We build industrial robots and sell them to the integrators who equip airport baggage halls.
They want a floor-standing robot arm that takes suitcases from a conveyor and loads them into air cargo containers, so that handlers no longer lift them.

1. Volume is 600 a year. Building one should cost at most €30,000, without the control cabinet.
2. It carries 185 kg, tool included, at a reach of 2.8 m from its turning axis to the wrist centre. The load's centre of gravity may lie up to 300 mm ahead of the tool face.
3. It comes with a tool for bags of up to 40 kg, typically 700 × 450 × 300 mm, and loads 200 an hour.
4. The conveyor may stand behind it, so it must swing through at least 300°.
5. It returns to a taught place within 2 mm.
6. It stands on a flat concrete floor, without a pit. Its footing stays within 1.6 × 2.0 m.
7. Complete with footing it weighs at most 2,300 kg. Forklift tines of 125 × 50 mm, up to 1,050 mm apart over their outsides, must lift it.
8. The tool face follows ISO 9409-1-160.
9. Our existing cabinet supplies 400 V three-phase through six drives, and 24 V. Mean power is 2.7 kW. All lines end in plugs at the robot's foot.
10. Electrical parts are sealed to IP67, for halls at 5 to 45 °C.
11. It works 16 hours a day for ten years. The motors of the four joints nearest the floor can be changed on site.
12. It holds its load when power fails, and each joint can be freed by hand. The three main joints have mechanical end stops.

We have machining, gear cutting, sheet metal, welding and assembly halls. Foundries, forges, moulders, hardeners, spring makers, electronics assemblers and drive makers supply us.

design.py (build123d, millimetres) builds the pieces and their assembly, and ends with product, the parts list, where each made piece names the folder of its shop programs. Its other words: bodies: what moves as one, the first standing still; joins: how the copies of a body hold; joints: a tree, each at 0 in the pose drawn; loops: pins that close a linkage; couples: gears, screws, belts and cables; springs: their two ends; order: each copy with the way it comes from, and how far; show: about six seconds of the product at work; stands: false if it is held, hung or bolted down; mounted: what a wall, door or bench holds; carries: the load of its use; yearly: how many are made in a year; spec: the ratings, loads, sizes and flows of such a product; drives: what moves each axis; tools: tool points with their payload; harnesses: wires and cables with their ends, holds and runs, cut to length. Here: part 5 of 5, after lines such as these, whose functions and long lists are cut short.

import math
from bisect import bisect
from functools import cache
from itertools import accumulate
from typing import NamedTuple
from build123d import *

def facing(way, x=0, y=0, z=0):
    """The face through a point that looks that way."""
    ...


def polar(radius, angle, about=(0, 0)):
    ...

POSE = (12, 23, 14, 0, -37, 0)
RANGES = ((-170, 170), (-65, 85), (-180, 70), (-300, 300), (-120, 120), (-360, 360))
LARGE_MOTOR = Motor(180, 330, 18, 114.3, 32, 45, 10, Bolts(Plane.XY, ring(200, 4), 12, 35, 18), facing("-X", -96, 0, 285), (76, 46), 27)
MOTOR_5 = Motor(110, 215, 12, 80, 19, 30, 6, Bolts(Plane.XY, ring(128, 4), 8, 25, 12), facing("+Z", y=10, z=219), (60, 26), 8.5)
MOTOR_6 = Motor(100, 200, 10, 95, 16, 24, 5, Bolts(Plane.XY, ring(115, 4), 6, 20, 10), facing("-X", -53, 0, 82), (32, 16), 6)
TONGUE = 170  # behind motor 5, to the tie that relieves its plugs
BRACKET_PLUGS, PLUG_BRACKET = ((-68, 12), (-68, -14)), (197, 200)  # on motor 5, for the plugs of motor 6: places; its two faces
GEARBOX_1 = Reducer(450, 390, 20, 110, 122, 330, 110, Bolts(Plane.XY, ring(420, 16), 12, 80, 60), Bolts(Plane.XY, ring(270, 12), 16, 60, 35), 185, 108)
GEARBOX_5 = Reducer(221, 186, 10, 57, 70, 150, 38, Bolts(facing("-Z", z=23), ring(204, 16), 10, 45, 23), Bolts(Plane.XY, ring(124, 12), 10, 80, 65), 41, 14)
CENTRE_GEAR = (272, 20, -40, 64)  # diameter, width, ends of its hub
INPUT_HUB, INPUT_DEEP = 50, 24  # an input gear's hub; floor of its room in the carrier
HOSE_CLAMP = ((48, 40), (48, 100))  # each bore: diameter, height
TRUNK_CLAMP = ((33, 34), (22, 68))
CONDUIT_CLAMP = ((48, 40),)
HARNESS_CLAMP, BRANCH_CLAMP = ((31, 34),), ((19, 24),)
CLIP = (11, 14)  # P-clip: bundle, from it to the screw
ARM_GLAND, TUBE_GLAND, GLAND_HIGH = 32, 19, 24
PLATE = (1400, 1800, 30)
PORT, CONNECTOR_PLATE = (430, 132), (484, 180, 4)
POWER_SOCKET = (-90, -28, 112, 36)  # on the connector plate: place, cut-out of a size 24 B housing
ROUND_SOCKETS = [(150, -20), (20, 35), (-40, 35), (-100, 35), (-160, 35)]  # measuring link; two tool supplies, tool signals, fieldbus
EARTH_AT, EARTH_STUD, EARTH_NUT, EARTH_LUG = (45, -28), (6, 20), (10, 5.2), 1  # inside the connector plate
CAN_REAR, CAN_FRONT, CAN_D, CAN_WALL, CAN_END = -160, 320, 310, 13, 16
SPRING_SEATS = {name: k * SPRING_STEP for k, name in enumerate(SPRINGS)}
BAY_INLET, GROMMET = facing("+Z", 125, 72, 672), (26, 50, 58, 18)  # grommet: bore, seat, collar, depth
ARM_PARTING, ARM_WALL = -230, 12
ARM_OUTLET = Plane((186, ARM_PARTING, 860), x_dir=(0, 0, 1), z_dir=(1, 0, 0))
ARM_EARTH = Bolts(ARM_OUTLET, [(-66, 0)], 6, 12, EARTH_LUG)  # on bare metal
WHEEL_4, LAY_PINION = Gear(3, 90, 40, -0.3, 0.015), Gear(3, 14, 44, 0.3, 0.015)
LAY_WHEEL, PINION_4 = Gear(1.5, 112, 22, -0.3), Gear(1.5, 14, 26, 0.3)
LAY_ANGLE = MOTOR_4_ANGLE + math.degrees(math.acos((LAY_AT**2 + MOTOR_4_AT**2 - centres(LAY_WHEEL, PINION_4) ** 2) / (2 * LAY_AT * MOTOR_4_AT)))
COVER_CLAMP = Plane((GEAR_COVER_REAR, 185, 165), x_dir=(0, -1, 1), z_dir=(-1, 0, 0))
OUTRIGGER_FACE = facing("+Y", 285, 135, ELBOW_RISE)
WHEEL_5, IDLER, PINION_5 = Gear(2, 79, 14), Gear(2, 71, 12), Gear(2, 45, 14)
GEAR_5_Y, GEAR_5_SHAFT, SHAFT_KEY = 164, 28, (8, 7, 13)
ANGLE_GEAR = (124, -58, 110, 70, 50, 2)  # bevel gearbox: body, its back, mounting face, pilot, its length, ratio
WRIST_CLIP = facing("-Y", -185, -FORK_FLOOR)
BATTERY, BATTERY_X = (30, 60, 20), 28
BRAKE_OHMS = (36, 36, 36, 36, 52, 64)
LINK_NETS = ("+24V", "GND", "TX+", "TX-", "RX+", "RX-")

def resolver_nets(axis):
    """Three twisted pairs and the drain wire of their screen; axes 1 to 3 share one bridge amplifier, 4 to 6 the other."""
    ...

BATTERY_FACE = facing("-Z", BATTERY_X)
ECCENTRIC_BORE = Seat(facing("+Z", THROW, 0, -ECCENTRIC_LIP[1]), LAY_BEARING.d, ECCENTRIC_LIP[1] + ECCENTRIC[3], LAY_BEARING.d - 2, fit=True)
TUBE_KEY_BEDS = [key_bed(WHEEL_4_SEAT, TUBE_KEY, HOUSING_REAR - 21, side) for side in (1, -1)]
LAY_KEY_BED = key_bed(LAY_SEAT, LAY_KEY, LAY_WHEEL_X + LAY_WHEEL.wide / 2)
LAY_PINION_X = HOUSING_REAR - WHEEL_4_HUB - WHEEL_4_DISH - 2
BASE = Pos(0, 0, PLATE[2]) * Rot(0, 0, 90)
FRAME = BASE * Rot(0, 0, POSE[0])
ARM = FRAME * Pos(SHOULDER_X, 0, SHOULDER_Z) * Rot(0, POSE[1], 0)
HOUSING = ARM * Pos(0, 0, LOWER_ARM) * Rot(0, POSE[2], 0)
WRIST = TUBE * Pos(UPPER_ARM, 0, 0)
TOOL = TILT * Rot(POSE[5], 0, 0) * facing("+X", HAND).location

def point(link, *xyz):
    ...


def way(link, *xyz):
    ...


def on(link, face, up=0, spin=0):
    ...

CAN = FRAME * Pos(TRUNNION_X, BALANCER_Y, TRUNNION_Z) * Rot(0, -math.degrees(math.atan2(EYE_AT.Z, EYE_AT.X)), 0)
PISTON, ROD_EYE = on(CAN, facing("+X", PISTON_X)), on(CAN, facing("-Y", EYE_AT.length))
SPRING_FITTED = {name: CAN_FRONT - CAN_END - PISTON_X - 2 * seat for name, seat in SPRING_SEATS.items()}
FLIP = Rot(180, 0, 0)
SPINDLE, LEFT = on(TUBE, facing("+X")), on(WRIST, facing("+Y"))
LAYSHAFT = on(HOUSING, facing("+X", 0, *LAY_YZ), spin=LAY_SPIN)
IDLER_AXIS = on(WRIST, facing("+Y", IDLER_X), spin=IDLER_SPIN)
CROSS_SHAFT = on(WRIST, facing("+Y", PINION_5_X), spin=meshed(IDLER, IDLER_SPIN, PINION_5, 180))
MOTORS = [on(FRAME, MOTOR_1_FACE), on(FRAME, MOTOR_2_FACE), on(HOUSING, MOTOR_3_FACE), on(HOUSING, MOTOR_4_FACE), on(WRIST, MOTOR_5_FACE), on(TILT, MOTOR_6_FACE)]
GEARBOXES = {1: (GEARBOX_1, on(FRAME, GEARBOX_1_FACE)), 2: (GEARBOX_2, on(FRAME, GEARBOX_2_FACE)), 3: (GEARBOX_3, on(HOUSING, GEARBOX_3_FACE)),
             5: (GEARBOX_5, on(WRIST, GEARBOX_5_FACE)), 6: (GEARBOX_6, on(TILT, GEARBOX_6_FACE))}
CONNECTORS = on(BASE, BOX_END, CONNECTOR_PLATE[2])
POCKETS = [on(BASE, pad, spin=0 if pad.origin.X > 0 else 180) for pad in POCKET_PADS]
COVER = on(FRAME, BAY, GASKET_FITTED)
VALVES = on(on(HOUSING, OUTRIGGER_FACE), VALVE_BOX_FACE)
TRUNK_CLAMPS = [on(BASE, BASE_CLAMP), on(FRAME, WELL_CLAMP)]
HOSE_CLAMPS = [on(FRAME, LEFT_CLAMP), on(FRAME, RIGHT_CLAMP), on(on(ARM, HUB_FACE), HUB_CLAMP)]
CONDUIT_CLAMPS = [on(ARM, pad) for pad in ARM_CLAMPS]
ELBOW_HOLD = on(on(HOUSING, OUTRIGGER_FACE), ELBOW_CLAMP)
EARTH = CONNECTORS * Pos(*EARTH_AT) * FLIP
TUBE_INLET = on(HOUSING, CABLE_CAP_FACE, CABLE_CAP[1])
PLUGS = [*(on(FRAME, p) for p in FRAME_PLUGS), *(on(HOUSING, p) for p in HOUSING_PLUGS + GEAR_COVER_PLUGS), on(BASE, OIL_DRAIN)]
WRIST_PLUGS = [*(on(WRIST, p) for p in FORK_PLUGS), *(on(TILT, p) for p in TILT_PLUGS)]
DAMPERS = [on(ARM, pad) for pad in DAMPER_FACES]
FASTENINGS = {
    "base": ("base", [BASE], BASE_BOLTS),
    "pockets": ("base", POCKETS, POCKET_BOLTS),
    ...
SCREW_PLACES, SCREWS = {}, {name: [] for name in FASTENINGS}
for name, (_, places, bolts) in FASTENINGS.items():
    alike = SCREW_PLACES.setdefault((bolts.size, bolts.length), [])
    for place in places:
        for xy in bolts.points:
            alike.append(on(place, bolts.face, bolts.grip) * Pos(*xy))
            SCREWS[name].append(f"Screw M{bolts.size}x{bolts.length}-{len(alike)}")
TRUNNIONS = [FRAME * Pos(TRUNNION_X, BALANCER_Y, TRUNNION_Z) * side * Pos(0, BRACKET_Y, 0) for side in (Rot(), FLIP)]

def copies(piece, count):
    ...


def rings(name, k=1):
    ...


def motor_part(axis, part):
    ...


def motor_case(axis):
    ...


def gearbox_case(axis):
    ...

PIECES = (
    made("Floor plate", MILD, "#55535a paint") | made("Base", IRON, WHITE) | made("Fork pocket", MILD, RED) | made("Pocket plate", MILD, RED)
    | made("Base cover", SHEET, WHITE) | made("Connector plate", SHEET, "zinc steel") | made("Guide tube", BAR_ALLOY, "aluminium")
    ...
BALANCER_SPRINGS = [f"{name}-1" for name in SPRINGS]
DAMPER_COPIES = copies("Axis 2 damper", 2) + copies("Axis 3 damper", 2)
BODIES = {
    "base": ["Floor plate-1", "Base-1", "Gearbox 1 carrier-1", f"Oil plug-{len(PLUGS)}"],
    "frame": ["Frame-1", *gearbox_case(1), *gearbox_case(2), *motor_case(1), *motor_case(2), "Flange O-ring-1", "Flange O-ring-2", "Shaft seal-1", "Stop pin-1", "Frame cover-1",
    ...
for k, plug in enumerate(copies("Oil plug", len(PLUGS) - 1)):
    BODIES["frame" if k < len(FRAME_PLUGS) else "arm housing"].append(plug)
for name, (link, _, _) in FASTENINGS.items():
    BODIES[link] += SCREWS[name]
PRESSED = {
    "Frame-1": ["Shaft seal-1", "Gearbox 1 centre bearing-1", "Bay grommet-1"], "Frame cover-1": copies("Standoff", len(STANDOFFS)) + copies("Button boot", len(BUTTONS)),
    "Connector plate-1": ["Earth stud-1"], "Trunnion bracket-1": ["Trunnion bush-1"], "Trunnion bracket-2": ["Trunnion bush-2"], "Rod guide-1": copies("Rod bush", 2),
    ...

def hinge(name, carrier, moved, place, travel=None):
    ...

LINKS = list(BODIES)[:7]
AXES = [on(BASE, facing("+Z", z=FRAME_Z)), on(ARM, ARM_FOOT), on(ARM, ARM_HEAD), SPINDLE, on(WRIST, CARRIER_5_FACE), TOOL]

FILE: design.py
JOINTS = [
    *[hinge(f"axis {k + 1}", LINKS[k], LINKS[k + 1], AXES[k], [end - POSE[k] for end in RANGES[k]]) for k in range(6)],
    hinge("balancer swing", "frame", "balancer", on(CAN, facing("+Y")), [-12, 29]),
    {"name": "balancer stroke", "type": "slide", "on": "balancer", "moves": "balancer rod", "at": point(CAN, CAN_FRONT, 0, 0), "axis": way(CAN, 1, 0, 0), "range": [-14, 184]},
    *[hinge(f"motor {k}", FASTENINGS[f"motor {k}"][0], f"rotor {k}", MOTORS[k - 1]) for k in range(1, 7)],
    hinge("centre gear", "frame", "centre gear", AXES[0]),
    hinge("layshaft", "arm housing", "layshaft", LAYSHAFT * Pos(0, 0, LAY_PINION_X)),
    hinge("input shaft", "arm tube", "input shaft", LEFT * Pos(0, 0, GEAR_5_Y)),
    hinge("idler", "arm tube", "idler", IDLER_AXIS * Pos(0, 0, GEAR_5_Y)),
    hinge("cross shaft", "arm tube", "cross shaft", CROSS_SHAFT * Pos(0, 0, GEAR_5_Y)),
]
CENTRE_RATIO = GEARBOX_1.ratio * INPUT_HUB / CENTRE_GEAR[0]
COUPLES = [
    {"follows": "centre gear", "drive": "axis 1", "ratio": CENTRE_RATIO, "between": ["Gearbox 1 centre gear-1", "Gearbox 1 carrier-1"], "unit": True},
    {"follows": "motor 1", "drive": "centre gear", "ratio": -GEARBOX_1.ratio / CENTRE_RATIO, "between": ["Gearbox 1 input gear-1", "Gearbox 1 centre gear-1"], "unit": True},
    *[{"follows": f"motor {k}", "drive": f"axis {k}", "ratio": GEARBOXES[k][0].ratio, "between": [f"Gearbox {k} input gear-1", f"Gearbox {k} carrier-1"], "unit": True} for k in (2, 3, 6)],
    {"follows": "layshaft", "drive": "axis 4", "ratio": -WHEEL_4.teeth / LAY_PINION.teeth, "between": ["Layshaft-1", "Axis 4 wheel-1"]},
    {"follows": "motor 4", "drive": "layshaft", "ratio": -LAY_WHEEL.teeth / PINION_4.teeth, "between": ["Axis 4 pinion-1", "Lay wheel-1"]},
    {"follows": "input shaft", "drive": "axis 5", "ratio": GEARBOX_5.ratio, "between": ["Gearbox 5 input gear-1", "Gearbox 5 carrier-1"], "unit": True},
    {"follows": "idler", "drive": "input shaft", "ratio": -WHEEL_5.teeth / IDLER.teeth, "between": ["Idler-1", "Axis 5 wheel-1"]},
    {"follows": "cross shaft", "drive": "idler", "ratio": -IDLER.teeth / PINION_5.teeth, "between": ["Axis 5 pinion-1", "Idler-1"]},
    {"follows": "motor 5", "drive": "cross shaft", "ratio": ANGLE_GEAR[5], "between": ["Angle gear input-1", "Angle gear shaft-1"], "unit": True},
]
# Rated and peak N m at the joint, within both the reducer's rating and motor torque x ratio x 0.9; degrees a second.
# With 185 kg at the flange, scoop included, and the upper arm level, axis 3 holds 4.6 kN m; the load diagram allows 185 kg up to 180 mm before the flange, and 170 kg at 300.
# Axis 2 then holds 12.2 kN m at full lean, less the balancer's 8.3, and within the load diagram nowhere more than 6.3 kN m net.
RATINGS = [(4900, 12000, 100), (7000, 17000, 90), (4900, 12000, 90), (1320, 3300, 170), (1200, 3000, 120), (600, 1500, 190)]


# ---------------------------------------------------------------- order of assembly
def fit(what, place, travel):
    """It comes in along the place's Z axis, from above it or, with a negative travel, from below."""
    return {"put": [what] if isinstance(what, str) else what, "from": way(place, 0, 0, travel), "travel": abs(travel)}


def screwed(*names, lift=15):
    steps = []
    for name in names:
        _, places, b = FASTENINGS[name]
        steps += [fit(SCREWS[name][k * len(b.points):(k + 1) * len(b.points)], on(place, b.face), b.length + lift) for k, place in enumerate(places)]
    return steps


def led(what, link, *moves):
    """It comes in by several moves, listed from its place outward in the link's frame."""
    return {"put": what, "path": [[round(v * math.hypot(*move), 2) for v in way(link, *move)] for move in moves]}


def built(name, first, steps, place, travel):
    """A group that is built on the bench, and then fitted."""
    return [{"group": name, "steps": [{"put": [first] if isinstance(first, str) else first}, *steps]}, fit(f"@{name}", place, travel)]


def motor_steps(axis, travel):
    place, (rotor, pinion, *_) = MOTORS[axis - 1], BODIES[f"rotor {axis}"]
    bench = [fit(f"Flange O-ring-{axis}", place, -60)] * (axis < 5) + [fit(pinion, place, -50)]
    return [*built(f"motor {axis} with pinion", [*motor_case(axis), rotor], bench, place, travel), *screwed(f"motor {axis}")]


def gearbox_steps(axis):
    return [fit([*gearbox_case(axis), f"Gearbox {axis} carrier-1", *BODIES["centre gear"] * (axis == 1)], GEARBOXES[axis][1], 110), *screwed(f"case {axis}")]


# Every screw, and the rod's thread in its eye, goes in with thread locker; those of the gearboxes are of grade 12.9.
# Gear cover, wrist covers, tilt cover, angle gear, the carrier of gearbox 5, motor 6, connector plate and base cover are bedded on flange sealant, which isn't drawn
# All gears run in oil; each of the six gear rooms has a filler and a drain.
# The cone of a taper roller bearing is pressed on its shaft beforehand, though it is listed with its cup, which has a transition fit and is driven home
# Gears go on their shafts hot, so that no press force passes through a bearing; the tube's shim is chosen before, with a slack ring in the wheel's place.
TURNTABLE_STEPS = [
    fit("Stop pin-1", FRAME, -90), *screwed("stop pin"), fit("Shaft seal-1", FRAME, -110), *gearbox_steps(1),
    fit("Flange O-ring-6", BASE, -20), fit("Base-1", BASE, -100), *screwed("carrier 1"), fit("Guide tube O-ring-1", BASE, -200), fit("Guide tube-1", BASE, -450), *screwed("guide tube"),
    fit("Trunk clamp-1", TRUNK_CLAMPS[0], 130), fit("Trunk clamp-2", FRAME, 400), *screwed("base clamp", "well clamp"), led(["Bay grommet-1"], FRAME, (0, 0, 25), (0, 300, 0)),
]
BALANCER_STEPS = [  # a press holds the piston against the springs until the eye is on, and a jack through the rear plate while the eye is pinned
    *built("guide", "Rod guide-1", [fit("Rod bush-1", PISTON, -50), fit("Rod bush-2", PISTON, 50)], PISTON, 150), *screwed("rod guide"),
    fit(BALANCER_SPRINGS, PISTON, -480), *built("rod", "Pull rod-1", [fit("Piston-1", PISTON, -30), *screwed("piston")], PISTON, -540),
    *built("eye", "Rod eye-1", [fit(rings("Eye bearing"), ROD_EYE, 50), fit("Eye circlip-1", ROD_EYE, 30)], PISTON, 40),
    fit("Rear plate-1", PISTON, -30), *screwed("rear plate"),
    *[step for k, place in enumerate((on(p, facing("+Y")) for p in TRUNNIONS), 1) for step in built(f"bracket {k}", f"Trunnion bracket-{k}", [fit(f"Trunnion bush-{k}", place, -50)], place, 60)],
]
GEAR_COVER_STEPS = [fit(what, SPINDLE, 130) for what in ("Pinion bearing-1", "Eccentric dowel-2", "Layshaft eccentric-2", "Layshaft shim-1")]
# Both bearings are pressed on the layshaft at the bench. It then goes into mesh from the side, and slides forward into its eccentric.
LAY_GEAR_STEPS = [{"put": ["Layshaft-1"]}, fit("Layshaft key-1", on(LAYSHAFT, LAY_KEY_BED), 20), fit("Lay wheel-1", SPINDLE, -50),
                  fit(rings("Layshaft bearing", 2), SPINDLE, -30), fit(rings("Layshaft bearing"), SPINDLE, 30)]
UPPER_ARM_STEPS = [
    *built("spindle", "Arm tube-1", [fit("Tube seal-1", SPINDLE, -660), fit(rings("Front bearing"), SPINDLE, -640)], SPINDLE, 660),  # a split drift drives the seal home
    fit("Tube shim-1", SPINDLE, -120), fit(rings("Rear bearing"), SPINDLE, -120), fit("Eccentric dowel-1", SPINDLE, -90), fit("Layshaft eccentric-1", SPINDLE, -90),
    *[fit(f"Tube key-{k}", on(SPINDLE, bed), 20) for k, bed in enumerate(TUBE_KEY_BEDS, 1)],
    fit("Axis 4 wheel-1", SPINDLE, -80), fit("Locknut-1", SPINDLE, -40), fit("Sleeve seal-1", SPINDLE, -30),
    {"group": "lay gear", "steps": LAY_GEAR_STEPS}, led(["@lay gear"], HOUSING, (-ECCENTRIC_BORE.deep - 0.5, 0, 0), (0, *polar(30, LAY_ANGLE)), (-100, 0, 0)), *motor_steps(4, 140),
    fit(copies("Cover dowel", 2), SPINDLE, -90), *built("gear cover", "Gear cover-1", GEAR_COVER_STEPS, SPINDLE, -140),
    *screwed("gear cover"), fit("Flange O-ring-5", SPINDLE, -20), fit("Cable cap-1", SPINDLE, -90), *screwed("cable cap"),
    *gearbox_steps(3), *motor_steps(3, 270), fit("Arm extender-1", SPINDLE, 30), *screwed("extender"),
    fit("Branch clamp-1", TUBE_INLET, 30), fit("Tube gland-1", TUBE_INLET, 30), *screwed("housing clamps"),
    fit("Outrigger-1", on(HOUSING, OUTRIGGER_FACE), 60), *screwed("outrigger"), fit("Valve box-1", VALVES, 30), *screwed("valve box"),
    led(["Elbow clamp-1"], HOUSING, (-31, 0, 0), (0, 0, -300)), led(SCREWS["elbow clamp"], HOUSING, (-31, 0, 0), (0, 0, -300)),
]
TILT_STEPS = [*gearbox_steps(6), *motor_steps(6, 280), fit("Tilt cover-1", TOOL, -30), *screwed("tilt cover"), fit("Tool flange-1", TOOL, 30), *screwed("flange")]
WRIST_STEPS = [
    fit("Shaft seal-2", LEFT, -70), fit(["Angle gear case-1", "Angle gear shaft-1", "Angle gear input-1"], LEFT, -330), *screwed("angle gear"),
    fit([*motor_case(5), motor_part(5, "rotor")], MOTORS[4], 130), *screwed("motor 5"), *built("hand", "Tilt body-1", TILT_STEPS, SPINDLE, 300),
    *built("gearbox 5 with wheel", [*gearbox_case(5), "Gearbox 5 carrier-1", "Gearbox 5 input gear-1"], [fit("Axis 5 wheel-1", LEFT, 40)], LEFT, 90), *screwed("case 5", "carrier 5"),
    *built("journal", "Cable journal-1", [fit(rings("Tilt bearing"), LEFT, 60)], LEFT, -80), *screwed("journal"), fit("Axis 5 pinion-1", LEFT, 40), fit("Idler spacer-1", LEFT, 40),
    *built("idler gear", "Idler-1", [fit(rings("Idler bearing"), LEFT, -40), fit("Idler circlip-1", LEFT, -30)], LEFT, 40),
    fit("Idler axle-1", LEFT, 70), fit("Cable clip-1", LEFT, -30), *screwed("idler", "wrist clip"),
]
SOCKET_STEPS = [fit("Power socket-1", CONNECTORS, 30), *screwed("power socket"), fit(copies("Round socket", 5), CONNECTORS, 30), fit(copies("Socket nut", 5), CONNECTORS, -20),
                fit("Earth stud-1", CONNECTORS, 30), fit("Earth nut-1", EARTH, 25), fit("Earth nut-2", EARTH, 25)]
BOARD_STEPS = [fit(PRESSED["Frame cover-1"], COVER, 20), fit(["Measuring board-1", "Brake release board-1", "Battery-1"], COVER, -30), *screwed("boards")]
LOWER_ARM_STEPS = [fit("Eye sleeve-1", AXES[1], 60), *(fit(copy, place, 30) for copy, place in zip(DAMPER_COPIES, DAMPERS)), *screwed("dampers")]
ORDER = [
    {"put": ["Floor plate-1"]}, fit(copies("Floor anchor", 4), BASE, 50), *built("turntable", "Frame-1", TURNTABLE_STEPS, BASE, 100), fit(copies("Base washer", 8), BASE, 30), *screwed("base"),
    *[step for k, place in enumerate(POCKETS, 1) for step in built(f"pocket {k}", f"Pocket plate-{k}", [fit(f"Fork pocket-{k}", place, 30)], place, 50)], *screwed("pockets"),
    *built("connector plate", "Connector plate-1", SOCKET_STEPS, CONNECTORS, 40), *screwed("connector plate"), *motor_steps(1, 110), *gearbox_steps(2),
    *built("lower arm", "Lower arm-1", LOWER_ARM_STEPS, AXES[1], -120), *screwed("shoulder"), *motor_steps(2, 150),
    {"group": "balancer", "steps": [{"put": ["Balancer housing-1"]}, *BALANCER_STEPS]}, led(["@balancer"], FRAME, (-2, 0, 0), (0, -8, 0), (-450, 0, 0)),  # the eye passes the sleeve's nose
    *screwed("brackets"), fit("Eye pin-1", ROD_EYE, 160), *screwed("eye pin"), fit("Balancer cap-1", PISTON, -30), *screwed("balancer cap"),
    *built("upper arm", "Arm housing-1", UPPER_ARM_STEPS, AXES[2], 120), *screwed("elbow"),
    fit("Hub cover-1", AXES[1], -30), *screwed("hub cover"), *[fit(f"Hose clamp-{k}", place, 30) for k, place in enumerate(HOSE_CLAMPS, 1)],
    fit(copies("Conduit clamp", 2), AXES[1], -30), fit("Arm gland-1", on(ARM, ARM_OUTLET), 30), *screwed("post clamps", "arm clamps", "arm earth"),
    *built("wrist", "Wrist fork-1", WRIST_STEPS, SPINDLE, 350), led(SCREWS["wrist"][:6], WRIST, (-50, 0, 0), (0, 0, -250)), led(SCREWS["wrist"][6:], WRIST, (-50, 0, 0), (0, 0, 250)),
    fit("Frame gasket-1", COVER, 20), *built("boards", "Frame cover-1", BOARD_STEPS, COVER, 50), *screwed("frame cover"), fit("Button guard-1", COVER, 20), *screwed("button guard"),
    fit("Base cover-1", BASE, 20), *screwed("base cover"),
    fit("Wrist cover-1", LEFT, 40), fit("Wrist cover-2", LEFT, -40), *screwed("wrist covers"), *[fit(f"Oil plug-{k}", place, 20) for k, place in enumerate(PLUGS, 1)],
    *[fit(f"Wrist plug-{k}", place, 20) for k, place in enumerate(WRIST_PLUGS, 1)],
    fit("Tool dowel-1", TOOL, 30), *built("scoop", "Scoop back-1", [fit("Bag scoop-1", TOOL, 30)], TOOL, 40), *screwed("scoop"),
]


# ---------------------------------------------------------------- wiring
# The controller stands in a cabinet of its own, with the six servo drives, the stop buttons and the contactors that these open.
# Motors: 3 x 400 V from one drive each, through the power socket; a drive limits the mean current to that of its cables together, and gives a large motor 49 A at most.
# A large motor has two thin cables side by side, which bear the twist of axis 1. At 1.75 N m an amp the rated torques of axes 1 to 4 take 16.8, 18.9, 15.5 and 16.3 A.
# Brakes: 24 V, 3.5 A, fused at 4 A in the cabinet, through the power socket to the brake release board; LIFT is the brake contactor's output, with no diode across it.
# In a power failure a 24 V battery box is plugged into the power socket instead of the cabinet, and feeds the release buttons through pins 41 and 43.
# Resolvers: excited with 5 V at 10 kHz and read by the measuring board, on 24 V, 0.2 A through round socket 1; without that it counts turns on its 7.2 V battery.
# Tool: 24 V, 4 A twice, each fused at 6 A in the cabinet, signals and fieldbus, from round sockets 2 to 5 to the valve box.
# Earth: a core to each motor, and so to the link that it is screwed to, and a wire to the lower arm. Their contacts lead, and are bonded to the power socket's frame;
# a lead joins that to the base's stud. The screens of the power cables are clamped in the plugs' metal shells.
# Sealing: resin in the bay grommet and the tube gland's insert close round each cable, and aren't drawn; the plugs behind the connector plate have sealed hoods
POWER_CABLES = [(2, 1.5, 8.5, 8.5), (2, 1.5, 8.5, 9.7), (2, 1.5, 8.5, 9), (2, 1.5, 8.5, 8.5), (1, 0.75, 6.9, 5.5), (1, 0.75, 6.9, 4.2)]  # how many, mm2, diameter, amps in each without end
BRAKE_CABLE, SIGNAL_CABLE = (0.5, 5), (0.25, 6.1)
WRIST_CABLES = (0.5, 7.2), (0.14, 5)  # motor 6 comes with these two, each in its own screen: winding and brake; resolver
RESOLVER_AMPS = 0.04
CONDUIT = "conduit 36"
CORE_COLOURS = ("white", "brown", "green", "yellow", "grey", "pink", "black")
PHASE_COLOURS = ("brown", "black", "grey", "green-yellow", "white", "blue")
TOOL_CABLES = [("orange", 1.5, 9.5, 4, ("+24V_VALVES", "0V_VALVES", "PE")), ("orange", 1.5, 9.5, 4, ("+24V_SENSORS", "0V_SENSORS", "FE")),
               ("green", 0.5, 9, 0.1, ("IN1", "IN2", "OUT1", "OUT2")), ("green", 0.34, 8, 0.05, ("TD+", "TD-", "RD+", "RD-"))]


def plug(copy, by, place, **more):
    """It leaves its socket along the place's Z."""
    return {"on": copy, "by": by, "at": point(place, 0, 0, 0), "out": way(place, 0, 0, 1), "row": way(place, 1, 0, 0), **more}


def inlet(copy, by, xy, deep, **more):
    return plug("Connector plate-1", by, CONNECTORS * Pos(*xy, -deep) * FLIP, drawn=copy, keyed="by its insert's coding", **more)


def hood(axis, *leaves):
    """The resolver has a screened module of its own. The hoods of motors 3 and 4 go on once their cables are through the lower arm."""
    angled = {"exit": way(MOTORS[axis - 1], *leaves)} if leaves else {}
    return plug(motor_part(axis, "cover"), "heavy-duty 18", on(MOTORS[axis - 1], LARGE_MOTOR.socket), amps=16, mm2=4, fitted_in_place=axis > 2, keyed="by coding pins", **angled)


def clamped(copy, place, bore):
    return {"by": copy, "at": point(place, 0, 0, bore[1]), "along": way(place, 1, 0, 0)}


def breakout(link, at, along):
    return {"at": point(link, *at), "along": way(link, *along)}


def glanded(copy, place):
    return {"by": copy, "at": point(place, 0, 0, GLAND_HIGH / 2), "along": way(place, 0, 0, 1)}


def twin_clamps(k):
    """The motor harness takes the lower bore of each, the tool harness the upper."""
    return ({name: clamped(f"Trunk clamp-{n + 1}", TRUNK_CLAMPS[n], TRUNK_CLAMP[k]) for n, name in enumerate(("base", "well"))}
            | {name: clamped(f"Hose clamp-{n + 1}", HOSE_CLAMPS[n], HOSE_CLAMP[k]) for n, name in enumerate(("left", "right", "hub"))})


def over(link, *places):
    return [point(link, *xyz) for xyz in places]


def covered(cover, *via):
    return {"via": list(via), "cover": cover}


def cable(start, end, mm2, d, amps, nets, first=(1, 1), step=1, sort="screened", colours=CORE_COLOURS):
    """Its cores lie on the pins from first onward, at the start in steps."""
    return {"kind": f"{len(nets)}x{mm2} {sort} torsion robot cable", "d": d, "from": start, "to": end,
            "cores": [[net, str(first[0] + step * k), str(first[1] + k), "green-yellow" if net == "PE" else colours[k], 0 if net in ("PE", "FE") else amps] for k, net in enumerate(nets)]}


def winding_nets(axis):
    return f"U{axis}", f"V{axis}", f"W{axis}", "PE"


def motor_cables(axis):
    """A motor's plug takes its power cables first, then the brake; the resolvers of motors 5 and 6 have plugs of their own."""
    (count, *size), before = POWER_CABLES[axis - 1], sum(c[0] for c in POWER_CABLES[:axis - 1])
    motor, (resolver, pin) = f"m{axis}", (f"m{axis}", 4 * count + 3) if axis < 5 else (f"r{axis}", 1)
    return [*(cable("power", motor, *size, winding_nets(axis), (4 * (before + k) + 1, 4 * k + 1), colours=PHASE_COLOURS) for k in range(count)),
            cable("brakes", motor, *BRAKE_CABLE, round(24 / BRAKE_OHMS[axis - 1], 2), (f"BRAKE{axis}", "0V_BRAKE"), (axis + 2, 4 * count + 1), 8, "black"),
            cable("low" if axis < 4 else "high", resolver, *SIGNAL_CABLE, RESOLVER_AMPS, resolver_nets(axis), (7 * ((axis - 1) % 3) + 1, pin), sort="screened twisted-pair")]


def wrist_plugs(mates=None):
    """The plug pairs of motor 6 stand in a bracket on motor 5: the halves of the arm, or those of the wrist, which mate with them."""
    return {name: plug("Motor 5 cover-1", by, MOTORS[4] * Pos(*xy, PLUG_BRACKET[not mates]) * (FLIP if mates else Rot()),
                       **({"mates": f"{mates}.{name}"} if mates else {"after": WRIST_READY, "fitted_in_place": True})) for name, by, xy in zip(("m6", "r6"), ROUND_PLUGS, BRACKET_PLUGS)}


ROUND_PLUGS = ("M17 7", "M12 8")  # screened and sealed; 630 V for winding and brake, and a signal plug
# The wrist hangs 350 before the arm while its motors are plugged in. Once it is screwed on, that length is drawn back into the bow behind the gear cover, and gland and clamp are closed.
WRIST_READY, WRIST_ON = SCREWS["wrist clip"][-1], {"after": SCREWS["wrist"][-1]}
MOTOR_HARNESS = {
    "name": "Motor harness", "after": SCREWS["arm earth"][-1],
    "ends": {"power": inlet("Power socket-1", "heavy-duty 46", POWER_SOCKET[:2], 18, amps=16, mm2=4), "link": inlet("Round socket-1", "M23 6", ROUND_SOCKETS[0], 14),
             **{name: {"board": "Measuring board-1", "ref": ref, "keyed": "by the length of its branch"} for name, ref in (("serial", "J1"), ("low", "J2"), ("high", "J3"))},
             "brakes": {"board": "Brake release board-1", "ref": "J1"},
             "m1": hood(1, 0, 0, 1), "m2": hood(2), "m3": hood(3, 0, 0, -1), "m4": hood(4, 0, 0, 1),
             **{name: plug("Motor 5 cover-1", by, on(MOTORS[4], MOTOR_5.socket) * Pos(x, 0), after=WRIST_READY, fitted_in_place=True, keyed="by the length of its branch")
                for name, by, x in zip(("m5", "r5"), ROUND_PLUGS, (17, -17))}, **wrist_plugs(),
             "earth": plug(SCREWS["arm earth"][0], "ring M6", on(on(ARM, ARM_OUTLET), facing("-X", *ARM_EARTH.points[0])), row=way(ARM, 1, 0, 0))},
    "holds": twin_clamps(0) | {
        "fork": breakout(FRAME, (22, 40, 690), (0, 0, 1)), "bay": breakout(FRAME, (135, 20, 530), (1, -2, -1)),
        "inlet": breakout(on(FRAME, BAY_INLET), (0, 0, -7), (0, 0, 1)) | {"by": "Bay grommet-1"},
        "outlet": glanded("Arm gland-1", on(ARM, ARM_OUTLET)), "elbow": clamped("Elbow clamp-1", ELBOW_HOLD, HARNESS_CLAMP[0]),
        "cover": clamped("Branch clamp-1", on(HOUSING, COVER_CLAMP), BRANCH_CLAMP[0]) | WRIST_ON,
        "tube": glanded("Tube gland-1", TUBE_INLET) | WRIST_ON, "tongue": breakout(MOTORS[4], (0, 0, MOTOR_5.long + TONGUE), (0, 0, 1)) | {"tie": "Motor 5 cover-1", "after": WRIST_READY},
        "cuff": breakout(ARM, (40, -235, 730), (0, 0, 1))},
    "runs": [covered("ties", "power", 270, "base"), ["link", 305, "base"], ["base", 865, *over(BASE, (-90, 5, 85), (-5, 15, 180), (5, 15, 420)), "well"], ["well", 50, "fork"],
             covered("braid", "fork", 330, *over(FRAME, (25, 50, 760), (28, 125, 835)), "m1"),
             covered("braid", "fork", 620, *over(FRAME, (50, 100, 745), (120, 185, 630), (210, 260, 550), (300, 340, 555)), "m2"),
             covered("ties", "fork", 190, *over(FRAME, (72, 56, 738)), "inlet"), ["inlet", 150, "bay"],
             ["bay", 110, "serial"], ["bay", 115, "low"], ["bay", 135, "high"], covered("ties", "bay", 225, "brakes"),
             covered("braid", "fork", 275, *over(FRAME, (-20, 25, 765)), "left"),
             covered(CONDUIT, "left", 790, *over(FRAME, (-315, -45, 815), (-385, -180, 850), (-360, -360, 830), (-270, -452, 755)), "right"),
             covered(CONDUIT, "right", 1115, *over(FRAME, (-100, -460, 490), (30, -430, 380), (170, -380, 560)), "hub"),
             covered(CONDUIT, "hub", 785, *over(ARM, (50, -355, 170), (50, -300, 320), (45, -245, 460)), "cuff"), covered("sleeve", "cuff", 250, *over(ARM, (80, -230, 835)), "outlet"),
             ["outlet", 195, *over(ARM, (245, ARM_PARTING, 815), (215, ARM_PARTING, 755)), "earth"],
             covered("orange braid", "outlet", 1450, *over(ARM, (335, -200, 830), (370, -50, 730), (350, 190, 740), (295, 295, 960)), "elbow"),
             covered("braid", "elbow", 800, *over(HOUSING, (268, 285, 270), (215, 250, 215), (175, 225, 20), (95, 205, -100), (12, 255, -135)), "m3"),
             covered("braid", "elbow", 240, *over(HOUSING, (275, 325, 255)), "m4"),
             covered("braid", "elbow", 925, *over(HOUSING, (262, 297, 272), (205, 300, 210), (140, 305, 125), (-60, 325, 115), (-250, 305, 85), (-340, 250, 100)), "cover"),
             covered("braid", "cover", 325, *over(HOUSING, (-385, 120, 235), (-455, 55, 235)), "tube"),
             ["tube", 1085, "tongue"],
             *(["tongue", long, end] for end, long in (("m5", 120), ("r5", 135), ("m6", 160), ("r6", 170)))],
    "wires": [["PE", "power.44", "earth.1", "4 mm2 flex green-yellow"]],
    "cables": [*(c for axis in range(1, 7) for c in motor_cables(axis)), cable("link", "serial", *SIGNAL_CABLE, 0.2, LINK_NETS, sort="screened twisted-pair"),
               {"kind": "3x0.75 torsion robot cable", "d": 6.2, "from": "power", "to": "brakes",
                "cores": [["+24V_BRAKE", "41", "1", "brown", 3.5], ["LIFT", "42", "2", "black", 3.5], ["0V_BRAKE", "43", "9", "blue", 3.5]]}],
}
WRIST_HARNESS = {
    "name": "Wrist harness", "after": WRIST_READY,
    "ends": wrist_plugs("Motor harness") | {"motor": plug("Motor 6 stator-1", "lead", on(MOTORS[5], MOTOR_6.socket), pitch=1)},
    "holds": {"fork": breakout(WRIST, (-420, -70, 0), (1, 0, 0)), "clip": clamped("Cable clip-1", on(WRIST, WRIST_CLIP), (CLIP[0], CLIP[0] / 2 + 2.5))},
    "runs": [["m6", 69, "fork"], ["r6", 85, "fork"], covered("ties", "fork", 260, *over(WRIST, (-345, -74, 0), (-260, -120, 0)), "clip"),
             ["clip", 420, *over(WRIST, (-110, -155, -35), (-40, -166, -80), (25, -170, -60), (12, -160, -12), (0, -110, 0)), "motor"]],  # a loop round axis 5
    "cables": [cable("m6", "motor", *WRIST_CABLES[0], POWER_CABLES[5][3], (*winding_nets(6), "BRAKE6", "0V_BRAKE"), colours=PHASE_COLOURS),
               cable("r6", "motor", *WRIST_CABLES[1], RESOLVER_AMPS, resolver_nets(6), (1, 7), sort="screened twisted-pair")],
}
TOOL_HARNESS = {
    "name": "Tool harness", "after": SCREWS["arm clamps"][-1],
    "ends": {**{f"x{k}": inlet(f"Round socket-{k}", "M23 6", xy, 14) for k, xy in enumerate(ROUND_SOCKETS[1:], 2)},
             "box": plug("Valve box-1", "heavy-duty 16", on(HOUSING, facing("-Z", 284, 435, 145)), amps=10)},
    "holds": twin_clamps(1) | {name: clamped(f"Conduit clamp-{k + 1}", CONDUIT_CLAMPS[k], CONDUIT_CLAMP[0]) for k, name in enumerate(("arm", "head"))}
    | {"cuff": breakout(FRAME, (5, 105, 855), (-0.7, 0.1, 1))},
    "runs": [*([f"x{k}", long, "base"] for k, long in enumerate((250, 255, 275, 310), 2)), ["base", 940, *over(BASE, (-80, -5, 55), (10, -18, 170), (0, -18, 420)), "well"],
             covered("ties", "well", 240, "cuff"), covered(CONDUIT, "cuff", 245, "left"),
             covered(CONDUIT, "left", 915, *over(FRAME, (-345, -40, 850), (-440, -200, 860), (-400, -410, 825), (-275, -505, 755)), "right"),
             covered(CONDUIT, "right", 1170, *over(FRAME, (-100, -515, 490), (30, -490, 380), (170, -435, 560)), "hub"),
             covered(CONDUIT, "hub", 590, "arm"), covered(CONDUIT, "arm", 302, "head"),
             covered("ties", "head", 1470, *over(ARM, (240, -300, 930), (330, -140, 900), (340, 60, 800), (330, 300, 860)), "box")],
    "cables": [cable(f"x{k + 2}", "box", mm2, d, amps, nets, (1, 4 * k + 1), sort=f"{colour} screened") for k, (colour, mm2, d, amps, nets) in enumerate(TOOL_CABLES)],
}
BATTERY_LEAD = {
    "name": "Battery lead", "after": SCREWS["boards"][-1],
    "ends": {"pack": plug("Battery-1", "lead", on(COVER, BATTERY_FACE, BATTERY[2]) * Pos(0, -15), pitch=2.5), "backup": {"board": "Measuring board-1", "ref": "J4"}},
    "runs": [["pack", 95, "backup"]],
    "wires": [["VBAT", "pack.1", "backup.1", "AWG24 red", 0.01], ["GND", "pack.2", "backup.2", "AWG24 black", 0.01]],
}
EARTH_LEAD = {
    "name": "Earth lead", "after": "Earth nut-1",
    "ends": {"insert": plug("Power socket-1", "ferrule", on(CONNECTORS, facing("+X", POWER_SOCKET[0] + POWER_SOCKET[2] / 2 - 1, POWER_SOCKET[1], -13))),
             "stud": plug("Earth stud-1", "ring M6", on(EARTH, facing("-X", z=CONNECTOR_PLATE[2] + EARTH_NUT[1])), row=way(EARTH, 0, 0, 1))},
    "runs": [["insert", 66, "stud"]],
    "wires": [["PE", "insert.1", "stud.1", "4 mm2 green-yellow"]],
}
FLOOR_LEADS = [  # the tool's lines, as far as the floor; they go on to the cabinet
    {"name": f"Floor lead {k}", "runs": [["plug", 370, "floor"]], "cables": [cable("plug", "floor", *size, sort=f"{colour} screened")],
     "ends": {"plug": plug(f"Round socket-{k}", "M23 6", CONNECTORS * Pos(x, y, 24), keyed="by its insert's coding"),
              "floor": {"by": "open", "at": point(BASE, -930, x - 60, 8 - PLATE[2]), "out": way(BASE, 1, 0.3, 0)}}}
    for k, ((x, y), (colour, *size)) in enumerate(zip(ROUND_SOCKETS[1:], TOOL_CABLES), 2)]
HARNESSES = [MOTOR_HARNESS, WRIST_HARNESS, TOOL_HARNESS, BATTERY_LEAD, EARTH_LEAD, *FLOOR_LEADS]

product = {
    "name": "Six-axis baggage loading robot, 185 kg at 2.8 m",
    "yearly": 600,
    "pieces": PIECES,
    "bodies": BODIES,
    "joins": [*([inner, outer, "press"] for outer, inners in PRESSED.items() for inner in inners),
              *([f"Fork pocket-{k}", f"Pocket plate-{k}", "weld"] for k in range(1, 5)), ["Bag scoop-1", "Scoop back-1", "weld"]],  # MIG fillets
    "joints": JOINTS,
    "couples": COUPLES,
    "loops": [{"between": ["balancer rod", "lower arm"], "at": point(ROD_EYE, 0, 0, 0), "axis": way(ROD_EYE, 0, 0, 1)}],
    "springs": [{"copy": f"{name}-1", "from": ["balancer rod", point(PISTON, 0, 0, seat)], "to": ["balancer", point(PISTON, 0, 0, seat + SPRING_FITTED[name])]} for name, seat in SPRING_SEATS.items()],
    "drives": [{"joint": f"axis {k}", "by": [motor_part(k, "stator"), motor_part(k, "rotor")], "rated": rated, "peak": peak, "speed": speed, "brake": True}
               for k, (rated, peak, speed) in enumerate(RATINGS, 1)],
    "tools": [{"on": "Tool flange-1", "at": point(TOOL, 0, 0, 0), "payload_kg": 185}],
    "carries": [{"on": ["Bag scoop-1"], "newtons": 400}],
    "harnesses": HARNESSES,
    "order": ORDER,
    "stands": False,
    "mounted": ["Floor plate-1", *copies("Floor anchor", 4)],
    "show": [{"move": {f"axis {k}": angle for k, angle in enumerate(pose, 1)}, "seconds": seconds} for pose, seconds in (
        ((0, -42, 38, 0, 4, 0), 1), ((-85, -35, -25, 0, 60, 0), 1.5), ((-172, -10, -50, 0, 60, 0), 1.5), ((-60, -42, 25, 0, 17, 0), 1.8),
        ((8, 4, -4, 32, -7, -25), 1.2), ((0, 6, -10, 0, 30, 0), 0.8), ((0, 0, 0, 0, 0, 0), 0.7))],
    # 1405 kg of robot, 590 kg of floor plate, 20 kg of fork pockets and 11 kg of scoop
    "spec": {"grams": 2026000, "volts": 400, "watts": 2700, "ip": 67, "mates": [["Tool flange-1", "PCD 160"]],
             "loads": [{"on": "Tool flange-1", "newtons": 1815, "way": [0, 0, -1], "at": point(TOOL, 0, 0, 0)}]},
}
